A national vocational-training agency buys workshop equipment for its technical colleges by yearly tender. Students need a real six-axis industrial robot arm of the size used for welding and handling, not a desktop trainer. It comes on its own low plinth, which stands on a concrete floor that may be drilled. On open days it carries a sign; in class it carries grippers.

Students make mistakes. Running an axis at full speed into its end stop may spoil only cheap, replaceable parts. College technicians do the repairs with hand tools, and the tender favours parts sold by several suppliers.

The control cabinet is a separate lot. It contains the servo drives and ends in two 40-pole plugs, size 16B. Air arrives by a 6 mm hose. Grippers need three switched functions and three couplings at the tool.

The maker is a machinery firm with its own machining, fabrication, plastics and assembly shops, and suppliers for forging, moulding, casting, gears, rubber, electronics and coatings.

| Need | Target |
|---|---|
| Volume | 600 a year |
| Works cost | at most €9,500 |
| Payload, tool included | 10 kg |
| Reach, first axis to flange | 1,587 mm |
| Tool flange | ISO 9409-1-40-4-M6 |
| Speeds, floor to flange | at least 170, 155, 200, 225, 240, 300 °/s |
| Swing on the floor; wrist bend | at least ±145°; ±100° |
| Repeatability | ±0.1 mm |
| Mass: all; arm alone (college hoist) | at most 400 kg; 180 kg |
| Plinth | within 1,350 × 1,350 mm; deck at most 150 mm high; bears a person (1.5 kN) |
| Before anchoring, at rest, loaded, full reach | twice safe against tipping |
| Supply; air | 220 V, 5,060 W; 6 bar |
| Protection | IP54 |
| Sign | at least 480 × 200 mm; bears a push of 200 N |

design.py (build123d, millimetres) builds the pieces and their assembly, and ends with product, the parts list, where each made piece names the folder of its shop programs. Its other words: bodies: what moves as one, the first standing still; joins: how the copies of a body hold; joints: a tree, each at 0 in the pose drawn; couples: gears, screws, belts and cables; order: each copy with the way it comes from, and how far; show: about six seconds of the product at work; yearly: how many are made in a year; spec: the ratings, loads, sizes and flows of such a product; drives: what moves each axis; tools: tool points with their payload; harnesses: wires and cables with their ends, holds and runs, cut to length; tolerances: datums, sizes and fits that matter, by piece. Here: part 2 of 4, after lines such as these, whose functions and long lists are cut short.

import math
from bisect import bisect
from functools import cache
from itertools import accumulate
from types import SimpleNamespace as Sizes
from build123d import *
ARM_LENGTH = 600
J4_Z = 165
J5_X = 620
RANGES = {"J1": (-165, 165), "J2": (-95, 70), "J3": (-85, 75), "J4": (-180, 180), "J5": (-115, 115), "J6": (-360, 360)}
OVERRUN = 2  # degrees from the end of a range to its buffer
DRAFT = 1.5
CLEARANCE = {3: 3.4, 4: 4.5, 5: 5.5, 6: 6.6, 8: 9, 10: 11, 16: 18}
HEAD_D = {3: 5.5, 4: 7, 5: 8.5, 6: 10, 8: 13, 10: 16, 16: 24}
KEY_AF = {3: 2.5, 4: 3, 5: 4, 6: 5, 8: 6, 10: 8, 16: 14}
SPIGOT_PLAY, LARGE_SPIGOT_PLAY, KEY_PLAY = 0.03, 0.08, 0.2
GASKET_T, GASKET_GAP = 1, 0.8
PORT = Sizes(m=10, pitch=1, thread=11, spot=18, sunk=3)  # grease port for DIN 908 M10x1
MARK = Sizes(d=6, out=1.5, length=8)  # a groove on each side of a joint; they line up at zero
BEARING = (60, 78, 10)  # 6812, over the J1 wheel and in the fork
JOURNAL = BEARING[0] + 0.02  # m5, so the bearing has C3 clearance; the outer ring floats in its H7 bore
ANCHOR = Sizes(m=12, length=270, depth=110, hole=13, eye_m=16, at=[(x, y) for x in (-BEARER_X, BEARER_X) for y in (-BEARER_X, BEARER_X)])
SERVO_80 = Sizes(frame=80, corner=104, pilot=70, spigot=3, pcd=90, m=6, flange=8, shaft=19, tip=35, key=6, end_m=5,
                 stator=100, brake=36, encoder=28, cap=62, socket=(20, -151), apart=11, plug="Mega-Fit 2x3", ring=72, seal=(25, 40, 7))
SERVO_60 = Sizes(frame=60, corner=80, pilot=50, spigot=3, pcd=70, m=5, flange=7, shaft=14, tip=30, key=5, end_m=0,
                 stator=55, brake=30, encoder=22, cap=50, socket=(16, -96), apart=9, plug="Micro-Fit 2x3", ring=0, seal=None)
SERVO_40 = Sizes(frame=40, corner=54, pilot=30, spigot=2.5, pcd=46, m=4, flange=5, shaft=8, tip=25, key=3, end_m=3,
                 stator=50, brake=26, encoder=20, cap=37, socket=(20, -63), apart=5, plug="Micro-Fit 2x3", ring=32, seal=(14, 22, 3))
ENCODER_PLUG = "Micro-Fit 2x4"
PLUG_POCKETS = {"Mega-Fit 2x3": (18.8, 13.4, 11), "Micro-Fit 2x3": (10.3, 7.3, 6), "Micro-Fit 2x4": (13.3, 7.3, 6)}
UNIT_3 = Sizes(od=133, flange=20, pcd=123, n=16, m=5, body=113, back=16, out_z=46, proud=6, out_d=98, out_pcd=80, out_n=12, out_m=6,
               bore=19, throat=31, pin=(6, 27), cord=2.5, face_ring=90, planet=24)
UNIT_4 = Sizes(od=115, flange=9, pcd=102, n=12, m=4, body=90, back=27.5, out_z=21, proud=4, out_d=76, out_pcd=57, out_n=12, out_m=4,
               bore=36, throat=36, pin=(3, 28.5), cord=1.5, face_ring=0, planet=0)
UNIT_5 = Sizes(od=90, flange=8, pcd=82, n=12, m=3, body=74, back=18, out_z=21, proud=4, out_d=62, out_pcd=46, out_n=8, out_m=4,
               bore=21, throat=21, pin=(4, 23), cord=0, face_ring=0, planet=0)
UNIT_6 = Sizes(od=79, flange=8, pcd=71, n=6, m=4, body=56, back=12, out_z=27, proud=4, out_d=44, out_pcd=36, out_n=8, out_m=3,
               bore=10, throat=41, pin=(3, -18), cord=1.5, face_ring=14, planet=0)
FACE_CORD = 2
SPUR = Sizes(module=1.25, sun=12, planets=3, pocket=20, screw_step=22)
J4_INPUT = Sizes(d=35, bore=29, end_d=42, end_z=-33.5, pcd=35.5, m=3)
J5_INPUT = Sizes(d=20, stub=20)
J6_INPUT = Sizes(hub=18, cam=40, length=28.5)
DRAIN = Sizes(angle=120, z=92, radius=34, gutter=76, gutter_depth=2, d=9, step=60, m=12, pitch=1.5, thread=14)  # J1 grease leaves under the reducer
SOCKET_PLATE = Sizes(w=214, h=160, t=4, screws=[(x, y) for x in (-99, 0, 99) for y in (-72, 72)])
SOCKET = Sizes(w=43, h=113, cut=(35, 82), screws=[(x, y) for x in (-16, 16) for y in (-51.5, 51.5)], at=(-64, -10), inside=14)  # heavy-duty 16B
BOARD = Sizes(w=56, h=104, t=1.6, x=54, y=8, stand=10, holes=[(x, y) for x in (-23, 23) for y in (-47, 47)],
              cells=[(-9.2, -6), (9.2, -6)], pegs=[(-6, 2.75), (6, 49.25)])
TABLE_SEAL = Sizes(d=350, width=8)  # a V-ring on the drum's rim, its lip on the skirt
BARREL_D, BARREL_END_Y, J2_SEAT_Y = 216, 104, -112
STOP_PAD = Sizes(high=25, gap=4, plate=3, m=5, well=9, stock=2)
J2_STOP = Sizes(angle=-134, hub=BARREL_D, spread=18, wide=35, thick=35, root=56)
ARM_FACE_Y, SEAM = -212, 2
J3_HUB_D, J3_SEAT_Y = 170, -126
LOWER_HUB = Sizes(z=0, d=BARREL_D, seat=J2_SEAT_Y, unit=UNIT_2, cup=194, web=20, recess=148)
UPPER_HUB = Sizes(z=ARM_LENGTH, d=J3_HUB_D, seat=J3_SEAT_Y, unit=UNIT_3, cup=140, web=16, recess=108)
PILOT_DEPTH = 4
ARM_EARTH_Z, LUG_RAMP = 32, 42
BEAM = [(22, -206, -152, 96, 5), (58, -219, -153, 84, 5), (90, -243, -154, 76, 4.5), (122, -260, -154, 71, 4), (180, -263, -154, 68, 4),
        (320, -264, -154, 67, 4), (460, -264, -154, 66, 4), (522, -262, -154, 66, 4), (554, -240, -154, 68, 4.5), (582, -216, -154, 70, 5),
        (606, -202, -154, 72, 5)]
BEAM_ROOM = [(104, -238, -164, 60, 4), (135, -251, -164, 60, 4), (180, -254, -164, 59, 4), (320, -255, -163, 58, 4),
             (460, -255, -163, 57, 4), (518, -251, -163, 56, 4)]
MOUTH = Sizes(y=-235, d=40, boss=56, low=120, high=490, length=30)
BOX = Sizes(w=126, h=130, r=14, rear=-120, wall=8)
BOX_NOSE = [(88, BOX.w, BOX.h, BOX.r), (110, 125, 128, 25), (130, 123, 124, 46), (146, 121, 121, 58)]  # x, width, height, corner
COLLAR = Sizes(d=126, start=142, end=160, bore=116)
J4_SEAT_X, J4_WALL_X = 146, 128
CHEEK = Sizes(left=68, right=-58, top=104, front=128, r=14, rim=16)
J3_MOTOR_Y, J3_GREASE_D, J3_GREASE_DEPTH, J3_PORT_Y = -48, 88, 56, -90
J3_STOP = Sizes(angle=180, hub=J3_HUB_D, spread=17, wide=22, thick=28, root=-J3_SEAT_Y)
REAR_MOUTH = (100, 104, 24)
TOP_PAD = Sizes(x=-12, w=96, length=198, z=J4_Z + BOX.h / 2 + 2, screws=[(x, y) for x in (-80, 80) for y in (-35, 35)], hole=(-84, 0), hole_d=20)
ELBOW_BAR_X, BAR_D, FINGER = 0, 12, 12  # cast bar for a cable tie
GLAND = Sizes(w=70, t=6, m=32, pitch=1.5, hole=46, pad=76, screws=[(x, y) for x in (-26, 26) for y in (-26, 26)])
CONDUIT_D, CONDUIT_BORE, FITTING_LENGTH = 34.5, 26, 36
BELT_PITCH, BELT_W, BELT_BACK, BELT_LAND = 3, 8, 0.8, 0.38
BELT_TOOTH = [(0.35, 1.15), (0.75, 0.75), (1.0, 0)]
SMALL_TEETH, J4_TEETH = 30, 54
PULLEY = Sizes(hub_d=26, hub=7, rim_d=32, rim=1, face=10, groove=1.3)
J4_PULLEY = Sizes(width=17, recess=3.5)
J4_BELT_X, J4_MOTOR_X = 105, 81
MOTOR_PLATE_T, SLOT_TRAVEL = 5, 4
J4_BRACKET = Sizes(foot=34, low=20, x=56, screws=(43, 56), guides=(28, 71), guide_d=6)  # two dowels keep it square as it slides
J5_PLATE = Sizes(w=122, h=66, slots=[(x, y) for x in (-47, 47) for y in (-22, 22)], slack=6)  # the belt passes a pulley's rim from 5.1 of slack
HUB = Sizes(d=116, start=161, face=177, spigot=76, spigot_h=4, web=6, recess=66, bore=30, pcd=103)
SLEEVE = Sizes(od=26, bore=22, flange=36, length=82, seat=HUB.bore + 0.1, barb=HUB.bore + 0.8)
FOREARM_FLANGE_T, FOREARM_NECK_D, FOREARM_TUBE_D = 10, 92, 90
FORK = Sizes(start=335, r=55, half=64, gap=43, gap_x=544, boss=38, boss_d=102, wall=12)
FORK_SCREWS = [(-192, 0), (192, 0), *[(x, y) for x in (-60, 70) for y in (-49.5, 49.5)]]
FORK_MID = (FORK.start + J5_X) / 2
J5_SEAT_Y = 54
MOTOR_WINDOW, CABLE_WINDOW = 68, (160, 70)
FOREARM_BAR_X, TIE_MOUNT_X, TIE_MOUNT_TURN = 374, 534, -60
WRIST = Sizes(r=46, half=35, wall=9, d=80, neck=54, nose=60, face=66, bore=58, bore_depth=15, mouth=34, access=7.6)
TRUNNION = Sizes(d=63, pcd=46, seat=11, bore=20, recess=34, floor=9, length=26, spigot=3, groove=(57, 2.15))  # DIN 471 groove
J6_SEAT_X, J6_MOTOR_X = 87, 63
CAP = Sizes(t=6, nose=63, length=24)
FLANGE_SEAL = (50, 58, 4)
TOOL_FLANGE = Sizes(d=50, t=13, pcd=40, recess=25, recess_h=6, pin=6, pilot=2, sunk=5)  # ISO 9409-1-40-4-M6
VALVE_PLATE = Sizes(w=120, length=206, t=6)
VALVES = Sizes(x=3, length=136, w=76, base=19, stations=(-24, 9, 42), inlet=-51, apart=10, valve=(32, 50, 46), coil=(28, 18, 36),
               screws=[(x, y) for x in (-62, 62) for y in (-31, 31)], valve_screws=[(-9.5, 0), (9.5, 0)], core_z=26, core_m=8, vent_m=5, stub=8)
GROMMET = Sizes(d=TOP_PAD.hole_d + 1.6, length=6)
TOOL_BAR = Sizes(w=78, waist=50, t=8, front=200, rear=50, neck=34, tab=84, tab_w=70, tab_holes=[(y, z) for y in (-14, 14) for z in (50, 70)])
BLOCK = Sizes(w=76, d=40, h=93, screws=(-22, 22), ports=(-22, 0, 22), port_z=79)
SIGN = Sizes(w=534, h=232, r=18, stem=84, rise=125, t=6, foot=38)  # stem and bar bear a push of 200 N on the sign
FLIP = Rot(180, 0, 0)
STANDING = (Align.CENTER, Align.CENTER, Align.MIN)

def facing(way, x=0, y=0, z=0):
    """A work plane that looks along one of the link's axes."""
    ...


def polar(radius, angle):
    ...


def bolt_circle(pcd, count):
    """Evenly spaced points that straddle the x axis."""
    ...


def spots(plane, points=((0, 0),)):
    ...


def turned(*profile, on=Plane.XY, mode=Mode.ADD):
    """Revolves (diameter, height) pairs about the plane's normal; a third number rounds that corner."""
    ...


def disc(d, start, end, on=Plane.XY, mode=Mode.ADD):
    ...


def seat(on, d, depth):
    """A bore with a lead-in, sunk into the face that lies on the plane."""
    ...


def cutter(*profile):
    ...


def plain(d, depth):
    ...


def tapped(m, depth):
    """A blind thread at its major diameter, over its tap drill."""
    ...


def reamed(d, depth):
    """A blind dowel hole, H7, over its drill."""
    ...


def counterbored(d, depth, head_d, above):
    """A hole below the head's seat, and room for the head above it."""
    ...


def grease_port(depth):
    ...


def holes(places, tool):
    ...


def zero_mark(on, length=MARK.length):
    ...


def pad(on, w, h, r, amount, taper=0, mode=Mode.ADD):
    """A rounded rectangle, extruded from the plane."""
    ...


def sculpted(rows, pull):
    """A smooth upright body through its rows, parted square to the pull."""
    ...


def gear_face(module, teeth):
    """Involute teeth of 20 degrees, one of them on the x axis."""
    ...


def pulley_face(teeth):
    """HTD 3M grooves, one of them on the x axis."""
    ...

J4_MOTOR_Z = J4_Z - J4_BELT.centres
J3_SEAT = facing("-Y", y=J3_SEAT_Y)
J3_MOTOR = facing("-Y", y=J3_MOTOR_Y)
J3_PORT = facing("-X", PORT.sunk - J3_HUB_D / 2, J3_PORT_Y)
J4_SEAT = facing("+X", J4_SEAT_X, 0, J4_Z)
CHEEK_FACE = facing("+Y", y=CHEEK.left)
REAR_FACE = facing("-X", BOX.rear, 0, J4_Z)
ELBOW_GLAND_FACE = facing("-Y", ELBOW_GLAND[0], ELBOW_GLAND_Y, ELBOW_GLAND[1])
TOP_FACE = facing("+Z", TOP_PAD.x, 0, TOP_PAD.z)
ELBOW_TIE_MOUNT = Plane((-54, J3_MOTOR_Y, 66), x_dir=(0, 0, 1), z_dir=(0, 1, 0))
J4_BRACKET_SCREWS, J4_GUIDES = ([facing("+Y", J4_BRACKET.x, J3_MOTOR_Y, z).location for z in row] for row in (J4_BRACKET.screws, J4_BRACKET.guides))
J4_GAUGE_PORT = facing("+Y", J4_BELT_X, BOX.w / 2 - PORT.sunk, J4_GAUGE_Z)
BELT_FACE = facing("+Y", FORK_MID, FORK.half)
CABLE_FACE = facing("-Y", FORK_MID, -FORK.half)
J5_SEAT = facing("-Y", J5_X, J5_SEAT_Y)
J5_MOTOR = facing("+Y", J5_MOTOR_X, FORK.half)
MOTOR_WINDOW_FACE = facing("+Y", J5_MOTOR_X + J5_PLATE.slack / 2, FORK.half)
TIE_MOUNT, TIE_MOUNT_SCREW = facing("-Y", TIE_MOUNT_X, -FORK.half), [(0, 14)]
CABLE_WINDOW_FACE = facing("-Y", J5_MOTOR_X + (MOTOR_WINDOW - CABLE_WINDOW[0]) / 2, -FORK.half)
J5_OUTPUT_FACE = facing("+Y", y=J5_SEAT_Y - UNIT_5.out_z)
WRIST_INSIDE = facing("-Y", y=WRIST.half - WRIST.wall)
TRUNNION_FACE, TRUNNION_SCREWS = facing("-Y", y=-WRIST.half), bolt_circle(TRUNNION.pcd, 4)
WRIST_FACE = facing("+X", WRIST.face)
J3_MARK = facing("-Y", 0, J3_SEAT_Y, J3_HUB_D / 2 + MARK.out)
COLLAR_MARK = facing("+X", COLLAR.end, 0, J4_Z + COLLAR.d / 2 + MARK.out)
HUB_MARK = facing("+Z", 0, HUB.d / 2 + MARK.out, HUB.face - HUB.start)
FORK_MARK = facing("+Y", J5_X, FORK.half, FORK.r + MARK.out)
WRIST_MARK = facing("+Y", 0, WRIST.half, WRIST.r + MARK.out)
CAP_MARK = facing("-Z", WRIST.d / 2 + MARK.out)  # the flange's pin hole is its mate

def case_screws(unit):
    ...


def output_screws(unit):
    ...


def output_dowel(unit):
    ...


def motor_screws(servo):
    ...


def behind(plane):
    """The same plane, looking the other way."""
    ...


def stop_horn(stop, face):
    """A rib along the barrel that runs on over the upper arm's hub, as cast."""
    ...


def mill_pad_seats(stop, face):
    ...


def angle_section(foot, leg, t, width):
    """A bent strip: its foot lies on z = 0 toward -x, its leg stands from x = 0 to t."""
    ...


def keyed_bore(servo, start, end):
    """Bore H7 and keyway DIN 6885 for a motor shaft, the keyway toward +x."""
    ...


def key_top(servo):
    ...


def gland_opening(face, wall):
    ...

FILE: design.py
# ==== Upper arm

def hub_rim(hub):
    return facing("+Y", 0, hub.seat - SEAM, hub.z)


def hub_floor(hub):
    """Where the reducer's output seats."""
    return facing("+Y", 0, hub.seat - hub.unit.out_z, hub.z)


def hub_web(hub):
    """Where the heads of the output screws bear."""
    return facing("-Y", 0, hub.seat - hub.unit.out_z - hub.web, hub.z)


def hub_mark(hub):
    return facing("+Y", 0, hub.seat - SEAM, hub.z + hub.d / 2 + MARK.out)


def lug_layout(hub, stop, horn_angle, side):
    """A ramp on the hub's rim whose face meets a pad squarely, OVERRUN beyond that angle of the horn (from up toward forward)."""
    tip, face = hub.d / 2 + STOP_PAD.gap + STOP_PAD.high, stop.thick / 2
    corners = [(hub.d / 2 - 6, face), (tip, face), (tip - 1, face + 9), polar(hub.d / 2 - 2, LUG_RAMP)]
    place = facing("-Y", 0, hub.seat - SEAM, hub.z).location * Rot(0, 0, 90 - horn_angle - side * (OVERRUN + stop.spread))
    return Sizes(place=place, corners=[(r, -side * along) for r, along in corners], side=side, wide=stop.wide)


def stop_lug(lug):
    with BuildSketch(lug.place) as outline:
        Polygon(*lug.corners[::-lug.side], align=None)
        fillet(outline.vertices().sort_by(Axis.X)[-2:], 3)
    extrude(outline.sketch, amount=lug.wide, dir=(0, -1, 0))


STOP_LUGS = [lug for side, j2_end, j3_end in zip((-1, 1), RANGES["J2"], RANGES["J3"][::-1])
             for lug in (lug_layout(LOWER_HUB, J2_STOP, J2_STOP.angle + j2_end, side), lug_layout(UPPER_HUB, J3_STOP, J3_STOP.angle - j3_end, side))]
ARM_EARTH = Plane(spots(hub_web(LOWER_HUB), [(0, ARM_EARTH_Z)])[0])


@cache
def upper_arm_skin():
    with BuildPart() as skin:
        add(sculpted(BEAM, "-X"))
        for hub in (LOWER_HUB, UPPER_HUB):
            turned((0, ARM_FACE_Y), (hub.d, ARM_FACE_Y, 9), (hub.d, hub.seat - SEAM), (0, hub.seat - SEAM), on=facing("+Y", z=hub.z))
            fillet(skin.edges(Select.NEW), 8)
        for lug in STOP_LUGS:
            stop_lug(lug)
    return skin.part


@cache
def upper_arm_room():
    """The hollow of the beam, and the two mouths that the conduit passes."""
    way = facing("+Z", y=MOUTH.y)
    with BuildPart() as room:
        add(sculpted(BEAM_ROOM, "-X"))
        disc(MOUTH.boss, 0, MOUTH.low + MOUTH.length, on=way, mode=Mode.SUBTRACT)
        disc(MOUTH.boss, MOUTH.high, ARM_LENGTH, on=way, mode=Mode.SUBTRACT)
        disc(MOUTH.d, 0, ARM_LENGTH, on=way)
        for end in (facing("-Z", 0, MOUTH.y - 18, MOUTH.low), facing("+Z", 0, MOUTH.y - 18, MOUTH.high + MOUTH.length)):  # blunt lips
            pad(end, MOUTH.d - 4, 26, 2, 40)
    return room.part


def make_upper_arm():
    with BuildPart() as arm:
        add(upper_arm_skin())
        add(upper_arm_room(), mode=Mode.SUBTRACT)
        for hub in (LOWER_HUB, UPPER_HUB):
            unit = hub.unit
            holes(spots(hub_rim(hub)), plain(hub.cup, unit.out_z - SEAM - PILOT_DEPTH))
            seat(hub_floor(hub).offset(PILOT_DEPTH), unit.out_d, PILOT_DEPTH)
            disc(hub.recess, 0, 80, on=hub_web(hub), mode=Mode.SUBTRACT)
            holes(spots(hub_web(hub), output_screws(unit)), plain(CLEARANCE[unit.out_m], hub.web))
            holes(spots(hub_floor(hub), output_dowel(unit)), reamed(unit.pin[0], 10))
            holes(spots(hub_web(hub)), grease_port(hub.web))
            zero_mark(hub_mark(hub))
        holes(spots(ARM_EARTH), tapped(5, 10))
    return arm.part


# ==== Elbow

def cheek_outline(inset=0):
    """The rounded triangle round the J3 motor, as it lies on CHEEK_FACE, where y points down."""
    hub, corner, y = J3_HUB_D / 2 + 2, CHEEK.r, CHEEK.r - CHEEK.top
    front, rear = (CHEEK.front, y), (corner - hub, y)
    lean = math.degrees(math.atan2(y, CHEEK.front) + math.acos((hub - corner) / math.hypot(*front)))
    nose = Vector(front) + Vector(polar(corner, lean))
    with BuildSketch() as outline:
        with BuildLine():
            ThreePointArc(polar(hub, lean), (0, hub), (-hub, 0))
            Line((-hub, 0), (-hub, y))
            ThreePointArc((-hub, y), Vector(rear) + Vector(polar(corner, 225)), (rear[0], -CHEEK.top))
            Line((rear[0], -CHEEK.top), (CHEEK.front, -CHEEK.top))
            ThreePointArc((CHEEK.front, -CHEEK.top), (CHEEK.front + corner, y), nose)
            Line(nose, polar(hub, lean))
        make_face()
        if inset:
            offset(amount=-inset)
        if inset >= corner:
            fillet(outline.vertices().group_by(Axis.Y)[0], 8)
    return outline.sketch


def cheek_prism(inset, right, left):
    """The cheek's outline, drafted both ways from the middle plane."""
    middle = facing("+Y") * cheek_outline(inset - 1.5)
    extrude(middle, amount=left, dir=(0, 1, 0), taper=1.2)
    extrude(-middle.face(), amount=-right, dir=(0, -1, 0), taper=1.2)


def tie_bar(on, length):
    """Leaves a cast bar across a room, with a knobbed finger along x for a cable tie."""
    disc(BAR_D, -length / 2, length / 2, on=on, mode=Mode.SUBTRACT)
    turned((0, 0), (10, 0), (10, FINGER + 5), (BAR_D, FINGER + 8), (BAR_D, FINGER + 12), (0, FINGER + 12), on=facing("+X", *on.origin), mode=Mode.SUBTRACT)


@cache
def elbow_skin():
    with BuildPart() as skin:
        pad(behind(REAR_FACE), BOX.w, BOX.h, BOX.r, BOX_NOSE[0][0] - BOX.rear)
        for x, w, h, r in BOX_NOSE:
            with BuildSketch(facing("+X", x, 0, J4_Z)):
                RectangleRounded(w, h, r)
        loft()
        turned((0, COLLAR.start - 4), (COLLAR.d - 10, COLLAR.start - 4), (COLLAR.d, COLLAR.start + 5), (COLLAR.d, COLLAR.end), (0, COLLAR.end),
               on=facing("+X", z=J4_Z))
        cheek_prism(0, CHEEK.right, CHEEK.left)
        turned((0, J3_SEAT_Y), (J3_HUB_D - 1, J3_SEAT_Y), (J3_HUB_D + 2, CHEEK.right), (0, CHEEK.right), on=facing("+Y"))
        add(stop_horn(J3_STOP, J3_SEAT))
        pad(ELBOW_GLAND_FACE.offset(-8), GLAND.pad, GLAND.pad, 11, 8, taper=3)
        pad(TOP_FACE.offset(-6), TOP_PAD.length, TOP_PAD.w, 10, 6)
    return skin.part


@cache
def elbow_room():
    with BuildPart() as room:
        start = BOX.rear + 14
        pad(facing("+X", start, 0, J4_Z), BOX.w - 2 * BOX.wall, BOX.h - 2 * BOX.wall, 24, BOX_NOSE[0][0] - start)
        disc(96, BOX_NOSE[0][0], J4_WALL_X, on=facing("+X", z=J4_Z))
        pad(REAR_FACE.offset(10), *REAR_MOUTH, -30)
        extrude(facing("+Y", y=J3_MOTOR_Y) * cheek_outline(CHEEK.rim), amount=CHEEK.left - J3_MOTOR_Y + 10, dir=(0, 1, 0))
        extrude(facing("+Y", y=J3_MOTOR_Y + 4) * cheek_outline(BOX.wall), amount=CHEEK.left - J3_MOTOR_Y - 20, dir=(0, 1, 0))
        pad(facing("+Z", 18, 2, CHEEK.top - 30), 190, 2 * (2 - J3_MOTOR_Y), 10, 62)  # way between cheek and box
        for x, y in TOP_PAD.screws:
            disc(18, -19, 0, on=Plane(spots(TOP_FACE, [(x, y)])[0]), mode=Mode.SUBTRACT)
        tie_bar(facing("+Y", ELBOW_BAR_X, 0, J4_Z + BAR_D), BOX.w)
    return room.part


def make_elbow():
    with BuildPart() as elbow:
        add(elbow_skin())
        add(elbow_room(), mode=Mode.SUBTRACT)
        seat(J3_SEAT, UNIT_3.body, UNIT_3.back + 1)
        holes(spots(J3_SEAT), plain(J3_GREASE_D, J3_GREASE_DEPTH))
        seat(behind(J3_MOTOR), SERVO_80.pilot, 24)
        holes(spots(J3_SEAT, case_screws(UNIT_3)), tapped(5, 12))
        holes(spots(behind(J3_MOTOR), motor_screws(SERVO_80)), tapped(6, 14))
        holes(J4_BRACKET_SCREWS, tapped(6, 12.5))
        holes(spots(ELBOW_TIE_MOUNT, TIE_MOUNT_SCREW), tapped(4, 8.5))
        holes(J4_GUIDES, reamed(J4_BRACKET.guide_d, 5))
        holes(spots(J4_GAUGE_PORT), counterbored(PORT.m, 14, PORT.spot, 6))
        mill_pad_seats(J3_STOP, J3_SEAT)
        holes(spots(J3_PORT), grease_port(45))
        disc(COLLAR.bore, 0, COLLAR.end - J4_SEAT_X, on=J4_SEAT, mode=Mode.SUBTRACT)
        seat(J4_SEAT, UNIT_4.body, J4_SEAT_X - J4_WALL_X)
        holes(spots(J4_SEAT, case_screws(UNIT_4)), tapped(4, 9))
        holes(spots(CHEEK_FACE, SIDE_COVER.screws), tapped(5, 12))
        holes(spots(REAR_FACE, REAR_COVER.screws), tapped(5, 11))
        holes(spots(TOP_FACE, TOP_PAD.screws), tapped(6, 12))
        holes(spots(TOP_FACE, [TOP_PAD.hole]), plain(TOP_PAD.hole_d, 14))
        gland_opening(ELBOW_GLAND_FACE, 16)
        zero_mark(J3_MARK)
        zero_mark(COLLAR_MARK)
    return elbow.part


def motor_plate_holes(on):
    holes(spots(on), plain(SERVO_60.pilot + 0.3, MOTOR_PLATE_T))
    holes(spots(on, motor_screws(SERVO_60)), plain(SERVO_60.m, MOTOR_PLATE_T))


def slots(points, travel, d, angle):
    with BuildSketch() as cuts:
        with Locations(*points):
            SlotCenterToCenter(travel, d, rotation=angle)
    extrude(cuts.sketch, amount=MOTOR_PLATE_T, mode=Mode.SUBTRACT)


J4_BRACKET_W = 108
J4_BRACKET_Z = J4_BRACKET.low + J4_BRACKET_W / 2
J4_BRACKET_FACE = facing("+X", MOTOR_PLATE_T, J4_BRACKET_Z - J4_MOTOR_Z, -J3_MOTOR_Y)


def make_j4_motor_bracket():
    """Its foot slides on the elbow's wall to tension the belt; its y points down the elbow."""
    with BuildPart() as bracket:
        angle_section(J4_BRACKET.foot, 33 - J3_MOTOR_Y, MOTOR_PLATE_T, J4_BRACKET_W)
        motor_plate_holes(J4_BRACKET_FACE)
        x, (low, high) = J4_BRACKET.x - J4_MOTOR_X, J4_BRACKET.screws
        slots([(x, J4_BRACKET_Z - (low + high) / 2)], high - low + SLOT_TRAVEL, CLEARANCE[6], 90)
        slots([(x, J4_BRACKET_Z - z) for z in J4_BRACKET.guides], SLOT_TRAVEL, J4_BRACKET.guide_d + 0.15, 90)
        with Locations((-10, -J4_BRACKET_W / 2, 0)):  # the foot ends with the machined wall
            Box(60, J4_BRACKET_W - 12, 14, align=STANDING, mode=Mode.SUBTRACT)
    return bracket.part


def make_j4_pulley():
    top = Plane.XY.offset(J4_PULLEY.width)
    with BuildPart() as pulley:
        extrude(pulley_face(J4_TEETH), amount=J4_PULLEY.width)
        seat(top, J4_INPUT.end_d, J4_PULLEY.recess)
        holes(spots(top), plain(J4_INPUT.bore, J4_PULLEY.width))
        holes(spots(top, bolt_circle(J4_INPUT.pcd, 6)), plain(CLEARANCE[3], J4_PULLEY.width))
    return pulley.part


# ==== Forearm

HUB_H, HUB_FLOOR = HUB.face - HUB.start, J4_SEAT_X + UNIT_4.out_z - HUB.start
HUB_OUTSIDE = [(HUB.d - 1, 0), (HUB.d, 0.5), (HUB.d, HUB_H - 0.5), (HUB.d - 1, HUB_H), (HUB.spigot - SPIGOT_PLAY, HUB_H),
               (HUB.spigot - SPIGOT_PLAY, HUB_H + HUB.spigot_h - 0.5), (HUB.spigot - 1, HUB_H + HUB.spigot_h)]
HUB_INSIDE = [(HUB.recess, HUB_H + HUB.spigot_h), (HUB.recess, HUB_FLOOR + HUB.web), (HUB.bore + 1, HUB_FLOOR + HUB.web), (HUB.bore, HUB_FLOOR + HUB.web - 0.5),
              (HUB.bore, HUB_FLOOR), (UNIT_4.out_d, HUB_FLOOR), (UNIT_4.out_d, 3.5), (UNIT_4.out_d + 1, 3), (UNIT_4.body + 2, 3), (UNIT_4.body + 2, 0)]
HUB_DOWEL = [(HUB.pcd / 2, 0)]


def make_j4_hub():
    with BuildPart() as hub:
        turned(*HUB_OUTSIDE, *HUB_INSIDE)
        holes(spots(Plane.XY.offset(HUB_FLOOR + HUB.web), output_screws(UNIT_4)), plain(CLEARANCE[4], HUB.web))
        holes(spots(Plane.XY.offset(HUB_FLOOR + HUB.web), output_dowel(UNIT_4)), plain(UNIT_4.pin[0], HUB.web))
        holes(spots(Plane.XY.offset(HUB_H), bolt_circle(HUB.pcd, 12)), plain(5, HUB_H))
        holes(spots(Plane.XY.offset(HUB_H), HUB_DOWEL), reamed(4, 6))
        zero_mark(HUB_MARK)
    return hub.part


BARB_Z = -HUB.web - 0.1
SLEEVE_OUTSIDE = [(SLEEVE.od - 1, -SLEEVE.length), (SLEEVE.od, 1 - SLEEVE.length), (SLEEVE.od, BARB_Z - 1.5), (HUB.bore - 0.4, BARB_Z - 1.5),
                  (SLEEVE.barb, BARB_Z - 0.4), (SLEEVE.barb, 0), (SLEEVE.flange, 0), (SLEEVE.flange, 4)]
SLEEVE_INSIDE = [(SLEEVE.bore + 6, 4), (SLEEVE.bore, 0), (SLEEVE.bore, -SLEEVE.length)]


def make_j4_sleeve():
    with BuildPart() as sleeve:
        turned(*SLEEVE_OUTSIDE, *SLEEVE_INSIDE)
        turned((SLEEVE.seat, BARB_Z), (SLEEVE.flange, BARB_Z), (SLEEVE.flange, 0), (SLEEVE.seat, 0), mode=Mode.SUBTRACT)
    return sleeve.part


def fork_outline(inset=0):
    with BuildSketch() as outline:
        SlotCenterToCenter(J5_X - FORK.start, 2 * (FORK.r - inset))
    return outline.sketch


@cache
def forearm_skin(stock=0):
    flange = HUB.face + FOREARM_FLANGE_T
    with BuildPart() as skin:
        for way in ("+Y", "-Y"):
            extrude(facing(way, FORK_MID) * fork_outline(-1.5), amount=FORK.half + stock, taper=1.2)
        turned((0, HUB.face - stock), (HUB.d, HUB.face - stock), (HUB.d, flange), (FOREARM_NECK_D, flange), (FOREARM_NECK_D, flange + 4),
               (FOREARM_TUBE_D, flange + 14), (FOREARM_TUBE_D, 255, 200), (104, FORK.start), (0, FORK.start), on=facing("+X"))
        fillet(skin.edges(Select.NEW), 6)
    return skin.part


@cache
def fork_gap():
    with BuildPart() as gap:
        pad(facing("+Z", FORK.gap_x + 90, 0, -70), 180, 2 * FORK.gap, 14, 140)
        for way in ("+Y", "-Y"):
            turned((0, FORK.boss), (FORK.boss_d, FORK.boss), (FORK.boss_d + 2, FORK.gap), (0, FORK.gap), on=facing(way, J5_X), mode=Mode.SUBTRACT)
    return gap.part


@cache
def forearm_room():
    inner = FORK.half - FORK.wall
    with BuildPart() as room:
        turned((0, HUB.face - 10), (70, HUB.face - 10), (70, 195), (76, 215), (76, 255), (86, 325), (0, 325), on=facing("+X"))
        pad(facing("+Y", 424, -inner), 222, 2 * FORK.r - 14, 24, 2 * inner)
        pad(MOTOR_WINDOW_FACE.offset(10), MOTOR_WINDOW + J5_PLATE.slack, MOTOR_WINDOW, 8, -30)
        pad(CABLE_WINDOW_FACE.offset(10), *CABLE_WINDOW, 10, -30)
        tie_bar(facing("+Z", FOREARM_BAR_X, BAR_D), 2 * FORK.r)
    return room.part


def make_forearm():
    with BuildPart() as forearm:
        add(forearm_skin())
        add(forearm_room(), mode=Mode.SUBTRACT)
        add(fork_gap(), mode=Mode.SUBTRACT)
        seat(facing("-X", HUB.face), HUB.spigot, HUB.spigot_h + 1)
        holes(spots(facing("+X", HUB.face + FOREARM_FLANGE_T), bolt_circle(HUB.pcd, 12)), plain(CLEARANCE[5], FOREARM_FLANGE_T))
        holes([place * FLIP for place in spots(facing("+X", HUB.face), HUB_DOWEL)], reamed(4, 6.5))
        disc(UNIT_5.od + 1, UNIT_5.flange, -12, on=J5_SEAT, mode=Mode.SUBTRACT)
        seat(behind(J5_SEAT.offset(UNIT_5.flange)), UNIT_5.body, 10)
        holes(spots(behind(J5_SEAT.offset(UNIT_5.flange)), case_screws(UNIT_5)), plain(3, 10))
        seat(facing("-Y", J5_X, -FORK.half), BEARING[1], FORK.half - FORK.boss)
        holes(spots(J5_MOTOR, J5_PLATE.slots), tapped(5, 9.5))
        holes(spots(BELT_FACE, FORK_SCREWS) + spots(CABLE_FACE, FORK_SCREWS) + spots(TIE_MOUNT, TIE_MOUNT_SCREW), tapped(4, 8.5))
        zero_mark(FORK_MARK, FORK.half - FORK.gap + 1)
    return forearm.part


def make_j5_motor_plate():
    with BuildPart() as plate:
        pad(Plane.XY, J5_PLATE.w, J5_PLATE.h, 6, MOTOR_PLATE_T)
        motor_plate_holes(Plane.XY.offset(MOTOR_PLATE_T))
        taut = SLOT_TRAVEL / 2
        slots([(x + (taut - J5_PLATE.slack) / 2, y) for x, y in J5_PLATE.slots], taut + J5_PLATE.slack, CLEARANCE[5], 0)
    return plate.part


# ==== Wrist

@cache
def wrist_skin():
    with BuildPart() as skin:
        for way in ("+Y", "-Y"):
            with BuildSketch(facing(way)):
                with BuildLine():
                    ThreePointArc(polar(WRIST.r, 82), (-WRIST.r, 0), polar(WRIST.r, -82))
                    Polyline(polar(WRIST.r, -82), (WRIST.nose, -WRIST.d / 2), (WRIST.nose, WRIST.d / 2), polar(WRIST.r, 82))
                make_face()
                fillet(vertices().group_by(Axis.X)[-1], 8)
            extrude(amount=WRIST.half, taper=DRAFT)
        turned((0, WRIST.neck - 2), (2 * WRIST.half - 2, WRIST.neck - 2), (WRIST.d, WRIST.neck + 2), (WRIST.d, WRIST.face), (0, WRIST.face), on=facing("+X"))
    return skin.part


@cache
def wrist_room():
    inner = WRIST.half - WRIST.wall - 2
    with BuildPart() as room:
        pad(facing("+Y", 3, -inner), 84, 56, 20, 2 * inner)
        pad(facing("+X", 20), 46, 46, 10, WRIST.face - 10)
    return room.part


def make_wrist_housing():
    wall = J5_SEAT_Y - UNIT_5.out_z - WRIST.half + WRIST.wall
    with BuildPart() as wrist:
        add(wrist_skin())
        add(wrist_room(), mode=Mode.SUBTRACT)
        seat(facing("+Y", y=WRIST.half), UNIT_5.out_d, WRIST.wall - wall)
        seat(TRUNNION_FACE, WRIST.mouth, WRIST.half)
        holes(spots(WRIST_INSIDE, output_screws(UNIT_5)), counterbored(CLEARANCE[4], wall, WRIST.access, 2 * WRIST.half))  # driven through the far wall
        holes(spots(J5_OUTPUT_FACE, output_dowel(UNIT_5)), plain(UNIT_5.pin[0], WRIST.half))
        holes(spots(TRUNNION_FACE, TRUNNION_SCREWS), plain(4, WRIST.half))
        seat(WRIST_FACE, WRIST.bore, WRIST.bore_depth)
        holes(spots(WRIST_FACE, case_screws(UNIT_6)), tapped(4, 11.5))
        zero_mark(WRIST_MARK)
    return wrist.part


CLIP_Z = TRUNNION.seat + BEARING[2]
TRUNNION_OUTSIDE = [(WRIST.mouth - 1, -TRUNNION.spigot), (WRIST.mouth - SPIGOT_PLAY, 0.5 - TRUNNION.spigot), (WRIST.mouth - SPIGOT_PLAY, 0), (TRUNNION.d, 0),
                    (TRUNNION.d, TRUNNION.seat), (JOURNAL, TRUNNION.seat), (JOURNAL, TRUNNION.length - 0.5), (BEARING[0] - 1, TRUNNION.length)]
TRUNNION_INSIDE = [(TRUNNION.recess + 3, TRUNNION.length), (TRUNNION.recess, TRUNNION.length - 3), (TRUNNION.recess, TRUNNION.floor),
                   (TRUNNION.bore, TRUNNION.floor), (TRUNNION.bore, -TRUNNION.spigot)]


def make_trunnion():
    """Its screws lie inside the journal, so that it comes out of the fork with its bearing on."""
    root, width = TRUNNION.groove
    with BuildPart() as trunnion:
        turned(*TRUNNION_OUTSIDE, *TRUNNION_INSIDE)
        turned((root, CLIP_Z), (TRUNNION.d, CLIP_Z), (TRUNNION.d, CLIP_Z + width), (root, CLIP_Z + width), mode=Mode.SUBTRACT)
        holes(spots(Plane.XY.offset(TRUNNION.length), TRUNNION_SCREWS), plain(CLEARANCE[4], TRUNNION.length))
    return trunnion.part


ADAPTER_H, ADAPTER_SPIGOT, ADAPTER_WALL = J6_SEAT_X - J6_MOTOR_X, WRIST.face - J6_MOTOR_X, 11.5
ADAPTER_OUTSIDE = [(WRIST.bore - 1, 0), (WRIST.bore - SPIGOT_PLAY, 0.5), (WRIST.bore - SPIGOT_PLAY, ADAPTER_SPIGOT), (WRIST.d - 1, ADAPTER_SPIGOT),
                   (WRIST.d, ADAPTER_SPIGOT + 0.5), (WRIST.d, ADAPTER_H - 0.5), (WRIST.d - 1, ADAPTER_H)]
ADAPTER_INSIDE = [(UNIT_6.body + 1, ADAPTER_H), (UNIT_6.body, ADAPTER_H - 1), (UNIT_6.body, ADAPTER_WALL), (SERVO_40.pilot, ADAPTER_WALL),
                  (SERVO_40.pilot, 0.5), (SERVO_40.pilot + 1, 0)]


def make_j6_adapter():
    with BuildPart() as adapter:
        turned(*ADAPTER_OUTSIDE, *ADAPTER_INSIDE)
        holes(spots(Plane.XY.offset(ADAPTER_H), case_screws(UNIT_6)), plain(CLEARANCE[4], ADAPTER_H))
        holes(spots(facing("-Z"), motor_screws(SERVO_40)), tapped(4, 6.5))
    return adapter.part


CAP_SEAL_Z = CAP.length - FLANGE_SEAL[2] - 0.5
CAP_OUTSIDE = [(WRIST.d, 0), (WRIST.d, CAP.t - 1), (WRIST.d - 2, CAP.t), (CAP.nose, CAP.t), (CAP.nose, CAP.length - 0.5), (CAP.nose - 1, CAP.length)]
CAP_INSIDE = [(FLANGE_SEAL[1] + 0.6, CAP.length), (FLANGE_SEAL[1], CAP.length - 0.5), (FLANGE_SEAL[1], CAP_SEAL_Z), (UNIT_6.body, CAP_SEAL_Z),
              (UNIT_6.body, 0.5), (UNIT_6.body + 1, 0)]


def make_wrist_cap():
    with BuildPart() as cap:
        turned(*CAP_OUTSIDE, *CAP_INSIDE)
        holes(spots(Plane.XY.offset(CAP.t), case_screws(UNIT_6)), plain(CLEARANCE[4], CAP.t))
        zero_mark(CAP_MARK)
    return cap.part


FLANGE_OUTSIDE = [(TOOL_FLANGE.d - 1, -TOOL_FLANGE.t), (TOOL_FLANGE.d, 1 - TOOL_FLANGE.t), (TOOL_FLANGE.d, -0.5), (TOOL_FLANGE.d - 1, 0)]
FLANGE_RECESS = [(TOOL_FLANGE.recess + 1, 0), (TOOL_FLANGE.recess, -0.5), (TOOL_FLANGE.recess, -TOOL_FLANGE.recess_h), (0, -TOOL_FLANGE.recess_h)]
FLANGE_PILOT = [(0, TOOL_FLANGE.pilot - TOOL_FLANGE.t), (UNIT_6.out_d, TOOL_FLANGE.pilot - TOOL_FLANGE.t), (UNIT_6.out_d, 0.5 - TOOL_FLANGE.t),
                (UNIT_6.out_d + 1, -TOOL_FLANGE.t)]
TOOL_SCREWS, TOOL_DOWEL = bolt_circle(TOOL_FLANGE.pcd, 4), [(TOOL_FLANGE.pcd / 2, 0)]

def make_tool_flange():
    with BuildPart() as flange:
        turned(*FLANGE_OUTSIDE, *FLANGE_RECESS, *FLANGE_PILOT)
        holes(spots(Plane.XY, TOOL_SCREWS), plain(6, TOOL_FLANGE.t))
        holes(spots(Plane.XY, TOOL_DOWEL), reamed(TOOL_FLANGE.pin, 7))
        holes(spots(Plane.XY.offset(-TOOL_FLANGE.sunk), output_screws(UNIT_6)), counterbored(CLEARANCE[3], TOOL_FLANGE.t, 6.5, TOOL_FLANGE.sunk))
        holes(spots(facing("-Z", z=TOOL_FLANGE.pilot - TOOL_FLANGE.t), output_dowel(UNIT_6)), reamed(UNIT_6.pin[0], 6))
    return flange.part


# ==== Covers and their gaskets

def barrel_outline(inset=0):
    with BuildSketch() as outline:
        Circle(BARREL_D / 2 - 0.5 - inset)
    return outline.sketch


def box_outline(inset=0):
    with BuildSketch() as outline:
        RectangleRounded(BOX.w - 2 * inset, BOX.h - 2 * inset, BOX.r + 4 - inset)
    return outline.sketch


COVER_WALL = 4.5
SHOULDER_COVER = Sizes(outline=barrel_outline, depth=42, edge=24, screws=[polar(99, a) for a in range(0, 360, 60)], m=5, grip=6, scallop=18, rim=14)
REAR_COVER = Sizes(outline=box_outline, depth=42, edge=15, screws=[(x, y) for x in (-53, 53) for y in (-55, 55)], m=5, grip=6, scallop=22, rim=10)
BELT_COVER = Sizes(outline=fork_outline, depth=36, edge=12, screws=FORK_SCREWS, m=4, grip=8, scallop=14, rim=9)
CABLE_COVER = Sizes(outline=fork_outline, depth=25, edge=12, screws=FORK_SCREWS, m=4, grip=8, scallop=14, rim=9)
SIDE_COVER = Sizes(outline=cheek_outline, depth=68, cap=142, edge=22, m=5, grip=5, rim=CHEEK.rim,
                   screws=[(-76, -93), (26, -96), (128, -93), (99, -25), polar(79, 50), polar(79, 115), (-79, 0)])


@cache
def dome(depth, edge, outline, inset=0):
    with BuildPart() as body:
        extrude(outline(inset), amount=depth - inset, taper=2)
        fillet(body.edges().group_by(Axis.Z)[-1], edge - inset)
    return body.part


def cover_skin(cover):
    """A drafted dome with a scallop over each screw."""
    floor = cover.grip + 2
    with BuildPart() as skin:
        add(dome(cover.depth, cover.edge, cover.outline))
        holes(spots(Plane.XY, cover.screws), cutter((0, floor), (cover.scallop, floor), (cover.scallop + 3, cover.depth), (0, cover.depth)))
    return skin.part


def cover_room(cover):
    """The dome's inside, with a boss behind each screw."""
    boss = cover.scallop + 2 * COVER_WALL - 1
    with BuildPart() as room:
        add(dome(cover.depth, cover.edge, cover.outline, COVER_WALL))
        holes(spots(Plane.XY, cover.screws), cutter((0, 0), (boss, 0), (boss + 3, cover.depth), (0, cover.depth)))
    return room.part


def side_cover_skin():
    cover, plate = SIDE_COVER, SIDE_COVER.grip + 2
    with BuildPart() as skin:
        add(dome(plate, 2, cheek_outline))
        turned((0, plate), (cover.cap, plate), (cover.cap - 4, cover.depth, cover.edge), (0, cover.depth))
        fillet(skin.edges().filter_by(GeomType.CIRCLE).filter_by(lambda e: abs(2 * e.radius - cover.cap) < 0.01), 2.5)
    return skin.part


def side_cover_room():
    d, top = SIDE_COVER.cap - 2 * COVER_WALL, SIDE_COVER.depth - COVER_WALL
    with BuildPart() as room:
        turned((0, 0), (d, 0), (d - 4, top, SIDE_COVER.edge - COVER_WALL), (0, top))
    return room.part


def drilled_cover(skin, room, cover):
    with BuildPart() as shell:
        add(skin)
        add(room, mode=Mode.SUBTRACT)
        holes(spots(Plane.XY.offset(cover.grip), cover.screws), counterbored(CLEARANCE[cover.m], cover.grip, 2 * cover.m, cover.depth))
    return shell.part


def dished_cover(cover):
    return drilled_cover(cover_skin(cover), cover_room(cover), cover)


def make_shoulder_cover():
    return dished_cover(SHOULDER_COVER)


def make_elbow_rear_cover():
    return dished_cover(REAR_COVER)


def make_elbow_side_cover():
    return drilled_cover(side_cover_skin(), side_cover_room(), SIDE_COVER)


def make_belt_cover():
    return dished_cover(BELT_COVER)


def make_cable_cover():
    return dished_cover(CABLE_COVER)


def gasket(cover):
    with BuildPart() as sheet:
        with BuildSketch():
            add(cover.outline())
            add(cover.outline(cover.rim), mode=Mode.SUBTRACT)
            with Locations(*cover.screws):
                Circle(cover.m + 2)
            add(cover.outline(), mode=Mode.INTERSECT)
            with Locations(*cover.screws):
                Circle(CLEARANCE[cover.m] / 2, mode=Mode.SUBTRACT)
        extrude(amount=GASKET_T)
    return sheet.part


def make_shoulder_gasket():
    return gasket(SHOULDER_COVER)


def make_elbow_rear_gasket():
    return gasket(REAR_COVER)


def make_elbow_side_gasket():
    return gasket(SIDE_COVER)


def make_forearm_gasket():
    return gasket(BELT_COVER)


# ==== Valve plate and tool

VALVE_SCREWS = [(VALVES.x + x, y) for x, y in VALVES.screws]
BLOCK_X = TOOL_BAR.front - BLOCK.d / 2
BLOCK_SCREWS = [(BLOCK_X, y) for y in BLOCK.screws]
SIGN_SCREWS = [(BLOCK.d / 2 - SIGN.foot, y) for y in BLOCK.screws]
BAR_ON_FLANGE = Plane((-TOOL_BAR.rear, 0, TOOL_BAR.t), x_dir=(0, 1, 0))


def make_valve_plate():
    top = Plane.XY.offset(VALVE_PLATE.t)
    with BuildPart() as plate:
        pad(Plane.XY, VALVE_PLATE.length, VALVE_PLATE.w, 5, VALVE_PLATE.t)
        holes(spots(top, TOP_PAD.screws), plain(CLEARANCE[6], VALVE_PLATE.t))
        holes(spots(top, VALVE_SCREWS), plain(4, VALVE_PLATE.t))
        holes(spots(top, [TOP_PAD.hole]), plain(TOP_PAD.hole_d, VALVE_PLATE.t))
    return plate.part


def make_tool_bar():
    """Its origin lies in the bend of the hose tab, and the bar runs toward -x."""
    bar, length = TOOL_BAR, TOOL_BAR.front + TOOL_BAR.rear
    with BuildPart() as tool:
        angle_section(2 * bar.rear, bar.neck, bar.t, bar.waist)
        with BuildSketch():
            half = [(-2 * bar.rear, bar.waist / 2), (BLOCK.d - length, bar.w / 2), (-length, bar.w / 2)]
            Polygon(*half, *[(x, -y) for x, y in half[::-1]], align=None)
        extrude(amount=bar.t)
        with BuildSketch(Plane.YZ) as tab:
            Polygon((bar.waist / 2, bar.neck), (bar.tab_w / 2, bar.tab), (-bar.tab_w / 2, bar.tab), (-bar.waist / 2, bar.neck), align=None)
            fillet(tab.vertices().group_by(Axis.Y)[-1], 4)
        extrude(amount=bar.t)
        holes(spots(BAR_ON_FLANGE, TOOL_SCREWS), plain(CLEARANCE[6], bar.t))
        holes(spots(BAR_ON_FLANGE, TOOL_DOWEL), plain(TOOL_FLANGE.pin, bar.t))
        holes(spots(Plane.XY.offset(bar.t), [(-bar.rear - x, y) for x, y in BLOCK_SCREWS]), plain(CLEARANCE[6], bar.t))
        holes(spots(facing("+X", bar.t), bar.tab_holes), plain(CLEARANCE[8], bar.t))
    return tool.part


AIR_PORTS = [(y, BLOCK.h - BLOCK.port_z) for y in BLOCK.ports]
BLOCK_FRONT, BLOCK_BACK = facing("+X", BLOCK.d / 2), facing("-X", -BLOCK.d / 2)
AIR_PORT_M, AIR_BORE_D = 10, 7  # M10x1


def make_air_block():
    """Three separate bores, each with a port at the front and an inlet at the back."""
    port = [(AIR_PORT_M, 0), (AIR_PORT_M, -9), (9, -9), (9, -12), (AIR_BORE_D, -12.6)]
    bore = cutter((0, 0), *port, *[(d, -BLOCK.d - z) for d, z in port[::-1]], (0, -BLOCK.d))
    with BuildPart() as block:
        Box(BLOCK.d, BLOCK.w, BLOCK.h, align=STANDING)
        holes(spots(Plane.XY.offset(BLOCK.h), [(0, y) for y in BLOCK.screws]), tapped(6, 15))
        holes(spots(BLOCK_FRONT, AIR_PORTS), bore)
    return block.part


def make_sign():
    """Its foot lies toward -x; the lettering is left off."""
    top = SIGN.rise + SIGN.h
    with BuildPart() as sign:
        angle_section(SIGN.foot, 20, SIGN.t, SIGN.stem)
        with BuildSketch(Plane.YZ) as face:
            half = [(SIGN.stem / 2, 20), (SIGN.stem / 2, SIGN.rise), (SIGN.w / 2, SIGN.rise), (SIGN.w / 2, top)]
            Polygon(*half, *[(-y, z) for y, z in half[::-1]], align=None)
            fillet(face.vertices().filter_by_position(Axis.Y, SIGN.rise - 1, top + 1), SIGN.r)
        extrude(amount=SIGN.t)
        holes(spots(Plane.XY.offset(SIGN.t), SIGN_SCREWS), plain(CLEARANCE[6], SIGN.t))
    return sign.part


# ==== Bought: servo motors, each as stator, rotor, brake and encoder

def servo_frame(servo, start, end):
    """The square body, hollowed at its corners for the screws."""
    with BuildSketch(Plane.XY.offset(-start)) as outline:
        Rectangle(servo.frame, servo.frame)
        Circle(servo.corner / 2, mode=Mode.INTERSECT)
        if start:
            with PolarLocations(servo.pcd / 2 + 10, 4, start_angle=45):
                SlotCenterToCenter(20, HEAD_D[servo.m] + 1.5, mode=Mode.SUBTRACT)
    extrude(outline.sketch, amount=end - start, dir=(0, 0, -1))


def servo_sockets(servo):
    """Pockets for the power plug and the encoder plug, their rows along the motor."""
    x, z = servo.socket
    for plug, y in ((servo.plug, -servo.apart), (ENCODER_PLUG, servo.apart)):
        long, wide, deep = PLUG_POCKETS[plug]
        with Locations((x, y, z)):
            Box(2 * deep, wide, long, mode=Mode.SUBTRACT)


def ring_groove(bore, z):
    """A groove below a face at z, for an O-ring of that bore."""
    inner, outer, floor = bore - 0.7, bore + 2 * FACE_CORD + 0.7, z - 0.8 * FACE_CORD
    turned((inner, z), (outer, z), (outer, floor), (inner, floor), mode=Mode.SUBTRACT)


def make_servo_stator(servo):
    with BuildPart() as stator:
        servo_frame(servo, 0, servo.flange)
        servo_frame(servo, servo.flange, servo.stator)
        turned((0, 0), (servo.pilot - SPIGOT_PLAY, 0), (servo.pilot - SPIGOT_PLAY, servo.spigot - 0.5), (servo.pilot - 1, servo.spigot), (0, servo.spigot))
        holes(spots(Plane.XY, motor_screws(servo)), plain(CLEARANCE[servo.m], servo.flange))
        disc(servo.shaft + 6.1, -servo.stator, servo.spigot, mode=Mode.SUBTRACT)
        disc(0.55 * servo.frame + 1, 5 - servo.stator, -servo.flange - 2, mode=Mode.SUBTRACT)
        if servo.ring:
            ring_groove(servo.ring, 0)
        if servo.seal:
            seat(Plane.XY.offset(servo.spigot), *servo.seal[1:])
    return stator.part


def shaft_key(servo, start, end):
    with BuildSketch(facing("+X", z=(start + end) / 2)) as key:
        SlotOverall(abs(end - start), servo.key, rotation=90)
    extrude(key.sketch, amount=key_top(servo))


def make_servo_rotor(servo):
    """Keyed shaft, magnet core, brake disc and code disc."""
    journal, core, tail = servo.shaft + 6, 0.55 * servo.frame, servo.shaft / 2
    shoulder, lining, code = servo.spigot + 2, -servo.stator - 2, -servo.stator - servo.brake - 2
    with BuildPart() as rotor:
        turned((0, servo.tip), (servo.shaft - 1, servo.tip), (servo.shaft, servo.tip - 0.5), (servo.shaft, shoulder), (journal, shoulder),
               (journal, -servo.flange - 2.2), (core, -servo.flange - 2.2), (core, 5.2 - servo.stator), (journal, 5.2 - servo.stator),
               (journal, lining), (core, lining), (core, lining - 2), (tail, lining - 2), (tail, code), (core / 2, code), (core / 2, code - 1), (0, code - 1))
        shaft_key(servo, shoulder + 3, servo.tip - 2)
        if servo.end_m:
            holes(spots(Plane.XY.offset(servo.tip)), plain(servo.end_m, 3 * servo.end_m))
    return rotor.part


def make_servo_brake(servo):
    with BuildPart() as brake:
        servo_frame(servo, servo.stator, servo.stator + servo.brake)
        disc(0.55 * servo.frame + 1, -servo.stator - 4.2, -servo.stator, mode=Mode.SUBTRACT)
        disc(servo.shaft / 2 + 1, -servo.stator - servo.brake, -servo.stator, mode=Mode.SUBTRACT)
        servo_sockets(servo)
    return brake.part


def make_servo_encoder(servo):
    start = -servo.stator - servo.brake
    with BuildPart() as encoder:
        turned((0, start), (servo.cap, start), (servo.cap, start - servo.encoder, 3), (0, start - servo.encoder))
        split(bisect_by=facing("-X", servo.socket[0]))
        disc(0.275 * servo.frame + 2, start - 4, start, mode=Mode.SUBTRACT)
        servo_sockets(servo)
    return encoder.part


# ==== Bought: reducers, each as case, output and input; their teeth and rollers are not drawn, but for the sun gears' teeth

PILOT_RING_Z = -6


def pilot_ring(unit):
    """Bore of the O-ring in the groove of the case's pilot."""
    return round(2 * (unit.body - 1.6 * unit.cord)) / 2


def spigot(d):
    return d - (SPIGOT_PLAY if d < 120 else LARGE_SPIGOT_PLAY)


def make_reducer_case(unit):
    body, top = spigot(unit.body), unit.out_z - unit.proud
    with BuildPart() as case:
        turned((unit.throat, -unit.back), (body - 1.6, -unit.back), (body, 0.8 - unit.back), (body, 0), (unit.od, 0), (unit.od, unit.flange), (body, unit.flange),
               (body, top - 0.8), (body - 1.6, top), (unit.out_d + 0.1, top), (unit.out_d + 0.1, 5), (unit.throat, 5))
        holes(spots(Plane.XY.offset(unit.flange), case_screws(unit)), plain(CLEARANCE[unit.m], unit.flange))
        if unit.cord:
            low, high = PILOT_RING_Z - 0.7 * unit.cord, PILOT_RING_Z + 0.7 * unit.cord
            turned((pilot_ring(unit), low), (unit.body, low), (unit.body, high), (pilot_ring(unit), high), mode=Mode.SUBTRACT)
    return case.part


def dowel_length(d):
    return {3: 10, 4: 12, 6: 16, 8: 20, 12: 24}[d]


def make_reducer_output(unit):
    face, d = Plane.XY.offset(unit.out_z), spigot(unit.out_d)
    with BuildPart() as output:
        turned((unit.bore, 5.1), (d, 5.1), (d, unit.out_z - 0.5), (d - 1, unit.out_z), (unit.bore, unit.out_z))
        holes(spots(face, output_screws(unit)), plain(unit.out_m, 2 * unit.out_m + 2))
        with BuildSketch(face):  # a radial slot for the link's dowel
            with Locations(*output_dowel(unit)):
                SlotCenterToCenter(0.6, unit.pin[0])
        extrude(amount=-dowel_length(unit.pin[0]) / 2 - 0.5, mode=Mode.SUBTRACT)
        if unit.planet:
            cranks = bolt_circle(SPUR.module * (SPUR.sun + unit.planet), SPUR.planets)
            holes(spots(face, cranks), plain(SPUR.module * (unit.planet + 2) + 2, SPUR.pocket))
        if unit.face_ring:
            ring_groove(unit.face_ring, unit.out_z)
    return output.part


def make_hollow_input(unit, shaft):
    with BuildPart() as sleeve:
        turned((shaft.bore, shaft.end_z), (shaft.end_d - 1, shaft.end_z), (shaft.end_d - SPIGOT_PLAY, shaft.end_z + 0.5),
               (shaft.end_d - SPIGOT_PLAY, -unit.back - 0.2), (shaft.d, -unit.back - 0.2), (shaft.d, unit.out_z - 2), (shaft.bore, unit.out_z - 2))
        holes(spots(facing("-Z", z=shaft.end_z), bolt_circle(shaft.pcd, 6)), plain(shaft.m, input_thread(shaft)))
    return sleeve.part


def input_thread(shaft):
    return 1.8 * shaft.m


def make_input_gear(servo, gear):
    """The cycloidal unit's sun gear, bored for the motor shaft; in the motor's frame."""
    teeth_z = gear.length - 10
    with BuildPart() as sun:
        turned((0, 10), (gear.sleeve, 10), (gear.sleeve, gear.length - 44), (gear.neck, gear.length - 42), (gear.neck, teeth_z), (0, teeth_z))
        extrude(Pos(0, 0, teeth_z) * gear_face(SPUR.module, SPUR.sun), amount=10, dir=(0, 0, 1))
        keyed_bore(servo, 10, servo.tip)
        disc(CLEARANCE[servo.end_m], servo.tip, gear.length, mode=Mode.SUBTRACT)
    return sun.part


def make_j5_input_shaft():
    shoulder = -UNIT_5.back - 1
    with BuildPart() as shaft:
        turned((0, shoulder - J5_INPUT.stub), (SERVO_60.shaft, shoulder - J5_INPUT.stub), (SERVO_60.shaft, shoulder),
               (J5_INPUT.d, shoulder), (J5_INPUT.d, 15), (0, 15))
        shaft_key(SERVO_60, shoulder - 0.5, shoulder - J5_INPUT.stub + 1)
    return shaft.part


def make_j6_wave_generator():
    with BuildPart() as cam:
        turned((0, 8), (J6_INPUT.hub, 8), (J6_INPUT.hub, 16), (J6_INPUT.cam, 16), (J6_INPUT.cam, J6_INPUT.length), (0, J6_INPUT.length))
        keyed_bore(SERVO_40, 8, SERVO_40.tip)
        disc(CLEARANCE[3], SERVO_40.tip, J6_INPUT.length, mode=Mode.SUBTRACT)
    return cam.part


# ==== Bought: belts and small pulleys

def make_timing_belt(drive):
    r1, r2, a, centres, run = drive.r1, drive.r2, drive.slant, drive.centres, drive.run

    def at(s, h):
        """The point s along the pitch line, clockwise from the top of the first pulley, and h outside it."""
        wrap = r2 * (math.pi - 2 * a)
        if s < run:
            return (r1 + h) * math.sin(a) + s * math.cos(a), (r1 + h) * math.cos(a) - s * math.sin(a)
        if s < run + wrap:
            t = math.pi / 2 - a - (s - run) / r2
            return centres + (r2 + h) * math.cos(t), (r2 + h) * math.sin(t)
        if s < 2 * run + wrap:
            s -= run + wrap
            return centres + (r2 + h) * math.sin(a) - s * math.cos(a), -(r2 + h) * math.cos(a) - s * math.sin(a)
        t = a - math.pi / 2 - (s - 2 * run - wrap) / r1
        return (r1 + h) * math.cos(t), (r1 + h) * math.sin(t)

    tooth = [(-u, depth) for u, depth in BELT_TOOTH[::-1]] + BELT_TOOTH
    inside = [at((k + 0.5) * BELT_PITCH + u, -BELT_LAND - depth) for k in range(drive.teeth) for u, depth in tooth]
    (x1, y1), (x2, y2) = at(0, BELT_BACK), at(run, BELT_BACK)
    with BuildLine() as back:
        Line((x1, y1), (x2, y2))
        ThreePointArc((x2, y2), (centres + r2 + BELT_BACK, 0), (x2, -y2))
        Line((x2, -y2), (x1, -y1))
        ThreePointArc((x1, -y1), (-r1 - BELT_BACK, 0), (x1, y1))
    with BuildPart() as belt:
        extrude(Pos(0, 0, -BELT_W / 2) * Face(back.wire(), [Wire.make_polygon(inside)]), amount=BELT_W, dir=(0, 0, 1))
    return belt.part


def make_small_pulley():
    p, core = PULLEY, SERVO_60.shaft + 8
    low, high = p.hub + p.rim, p.hub + p.rim + p.face
    with BuildPart() as pulley:
        turned((0, 0), (p.hub_d, 0), (p.hub_d, p.hub), (p.rim_d, p.hub), (p.rim_d, low), (core, low),
               (core, high), (p.rim_d, high), (p.rim_d, high + p.rim), (0, high + p.rim))
        extrude(Pos(0, 0, low) * pulley_face(SMALL_TEETH), amount=p.face)
        keyed_bore(SERVO_60, 0, high + p.rim)
        holes(spots(facing("+X", p.hub_d / 2, 0, p.hub / 2)), plain(4, p.hub_d / 2))
    return pulley.part


# ==== Bought: standard parts

@cache
def make_screw(m, length):
    with BuildPart() as screw:
        turned((0, -length), (m, -length), (m, 0), (HEAD_D[m], 0), (HEAD_D[m], m), (0, m))
        with BuildSketch(Plane.XY.offset(m)):
            RegularPolygon(KEY_AF[m] / 2, 6, major_radius=False)
        extrude(amount=-0.6 * m, mode=Mode.SUBTRACT)
    return screw.part


def hexagon(af, start, end, on=Plane.XY, mode=Mode.ADD):
    with BuildSketch(on.offset(start)) as outline:
        RegularPolygon(af / 2, 6, major_radius=False)
    extrude(outline.sketch, amount=end - start, mode=mode)


def make_nut(m, af, height):
    with BuildPart() as nut:
        hexagon(af, 0, height)
        disc(m, 0, height, mode=Mode.SUBTRACT)
    return nut.part


def make_set_screw():
    with BuildPart() as screw:
        turned((0, -4), (3, -4), (4, -3.5), (4, 0), (0, 0))
        hexagon(2, -1.5, 0, mode=Mode.SUBTRACT)
    return screw.part


@cache
def make_dowel(d, length):
    with BuildPart() as pin:
        Cylinder(d / 2, length, align=STANDING)
        chamfer(pin.edges().filter_by(GeomType.CIRCLE), d / 10)
    return pin.part


@cache
def make_ring(bore, d, width):
    with BuildPart() as ring:
        turned((bore, 0), (d, 0), (d, width), (bore, width))
    return ring.part


def bearing_race(play):
    """Where a bearing's rings meet; the row of balls is drawn as a bead on the inner ring"""
    land, bead, low, high = 66 + play, 73 + play, 3 - play / 2, 7 + play / 2
    return [(land, 0), (land, low), (bead, low), (bead, high), (land, high), (land, BEARING[2])]


def make_bearing_ring(d, play):
    with BuildPart() as ring:
        turned(*bearing_race(play), (d, BEARING[2]), (d, 0))
    return ring.part


def make_o_ring(bore, cord):
    with BuildPart() as ring:
        Torus((bore + cord) / 2, cord / 2)
    return ring.part


def make_lip_seal(d, od, w):
    with BuildPart() as seal:
        shape = [(1, 0), (1, 1), (0.75, 1), (0.75, 0.3), (0.35, 0.3), (0.35, 0.95), (0.2, 0.95), (0, 0.72), (0.2, 0.28), (0.2, 0)]
        turned(*[(d + across * (od - d), along * w) for across, along in shape])
    return seal.part


def make_turntable_seal():
    """V-ring, form L, as fitted: its free bore of 315 is stretched onto the seat, and its lip is bent back by the face that it runs on."""
    shape = [(-0.2, 0), (5, 0), (5, 3.5), (2, 4.2), (6.5, TABLE_SEAL.width - 0.6), (6, TABLE_SEAL.width + 0.3), (-0.2, 5)]
    with BuildPart() as ring:
        turned(*[(TABLE_SEAL.d + 2 * out, z) for out, z in shape])
    return ring.part


def make_stop_pad(stop):
    """Polyurethane bonded on a steel plate, which the screw clamps; drawn as one block"""
    with BuildPart() as block:
        pad(Plane.XY, STOP_PAD.high, stop.wide, 2, stop.thick)
        holes([Pos(0, 0, STOP_PAD.plate)], counterbored(CLEARANCE[STOP_PAD.m], STOP_PAD.plate, STOP_PAD.well, stop.thick))
    return block.part


def make_anchor_rod():
    """It is drawn from the floor up; the length that is bonded into the concrete (ANCHOR.depth) is left out"""
    with BuildPart() as rod:
        disc(ANCHOR.m, 0, ANCHOR.length - ANCHOR.depth)
    return rod.part


def make_drain_plug():
    with BuildPart() as plug:
        disc(DRAIN.m, -10, 0)
        hexagon(6, -5, 0, mode=Mode.SUBTRACT)
    return plug.part


def make_circlip():
    with BuildPart() as clip:
        with BuildSketch():
            with Locations((-1, 0)):
                Circle(TRUNNION.groove[0] / 2 + 4.5)
            Circle(TRUNNION.groove[0] / 2, mode=Mode.SUBTRACT)
            Rectangle(50, 4, align=(Align.MIN, Align.CENTER), mode=Mode.SUBTRACT)
        extrude(amount=2)
    return clip.part


def make_grease_plug():
    with BuildPart() as plug:
        turned((0, -8), (PORT.m, -8), (PORT.m, 0), (14, 0), (14, 3), (0, 3))
        hexagon(5, -2, 3, mode=Mode.SUBTRACT)
    return plug.part


def make_standoff():
    with BuildPart() as post:
        hexagon(5.5, 0, BOARD.stand)
        disc(3, -SOCKET_PLATE.t, 0)
        disc(3, 3, BOARD.stand, mode=Mode.SUBTRACT)
    return post.part


def make_heavy_duty_socket():
    """Bulkhead housing with its 40-pole insert and locking lever; the two stand with their levers outward."""
    with BuildPart() as socket:
        pad(Plane.XY, SOCKET.w, SOCKET.h, 4, 4)
        pad(Plane.XY, SOCKET.w, 93, 5, 28)
        pad(Plane.XY.offset(28), 35, 80, 3, -16, mode=Mode.SUBTRACT)
        pad(Plane.XY, SOCKET.cut[0] - 1, SOCKET.cut[1] - 4, 2, -SOCKET.inside)
        with Locations((0, 0, 12)):
            with GridLocations(6.5, 6.5, 4, 10):
                Cylinder(0.8, 10, align=STANDING)
        with BuildSketch(Plane.XY.offset(16)):
            with Locations((-12, 0)):
                RectangleRounded(28, 95, 2)
            with Locations((-8, 0)):
                Rectangle(33, 92, mode=Mode.SUBTRACT)
        extrude(amount=8)
        holes(spots(Plane.XY.offset(4), SOCKET.screws), plain(CLEARANCE[4], 4))
    return socket.part


def make_conduit_fitting():
    with BuildPart() as fitting:
        hexagon(42, 0, 8)
        turned((0, -GLAND.t - 4), (GLAND.m, -GLAND.t - 4), (GLAND.m, 0), (40, 0), (40, 12), (44, 12), (44, FITTING_LENGTH, 2), (0, FITTING_LENGTH))
        disc(27, -GLAND.t - 4, 12, mode=Mode.SUBTRACT)
        disc(CONDUIT_D, 12, FITTING_LENGTH, mode=Mode.SUBTRACT)
    return fitting.part


def make_grommet(bores):
    with BuildPart() as grommet:
        turned((0, -GROMMET.length), (GROMMET.d, -GROMMET.length), (GROMMET.d, 0), (25, 0), (24, 2), (0, 2))
        for y, d in bores:
            holes([Pos(0, y, 2)], plain(d, GROMMET.length + 2))
    return grommet.part


def make_tie_mount():
    with BuildPart() as mount:
        pad(facing("+Z", y=6), 12, 28, 3, 3)
        Box(12, 10, 5, align=STANDING)
        with Locations((0, 0, 2.5)):
            Box(5, 12, 1.6, mode=Mode.SUBTRACT)
        holes(spots(Plane.XY.offset(3), TIE_MOUNT_SCREW), plain(CLEARANCE[4], 3))
    return mount.part


def make_air_inlet():
    """Bulkhead union for 6 mm hose."""
    with BuildPart() as union:
        hexagon(14, 0, 5)
        disc(12, -16, 14)
        disc(4, -16, 14, mode=Mode.SUBTRACT)
    return union.part


def make_air_coupling():
    with BuildPart() as coupling:
        hexagon(17, 0, 9)
        turned((0, -7), (AIR_PORT_M, -7), (AIR_PORT_M, 0), (15, 0), (15, 12), (18, 12), (18, 26, 1), (0, 26))
        turned((0, -7), (5, -7), (5, 14), (9, 14), (9, 26), (0, 26), mode=Mode.SUBTRACT)
    return coupling.part


STATION_SCREWS = [(station + x, y) for station in VALVES.stations for x, y in VALVES.valve_screws]
VALVE_GRIP = 23
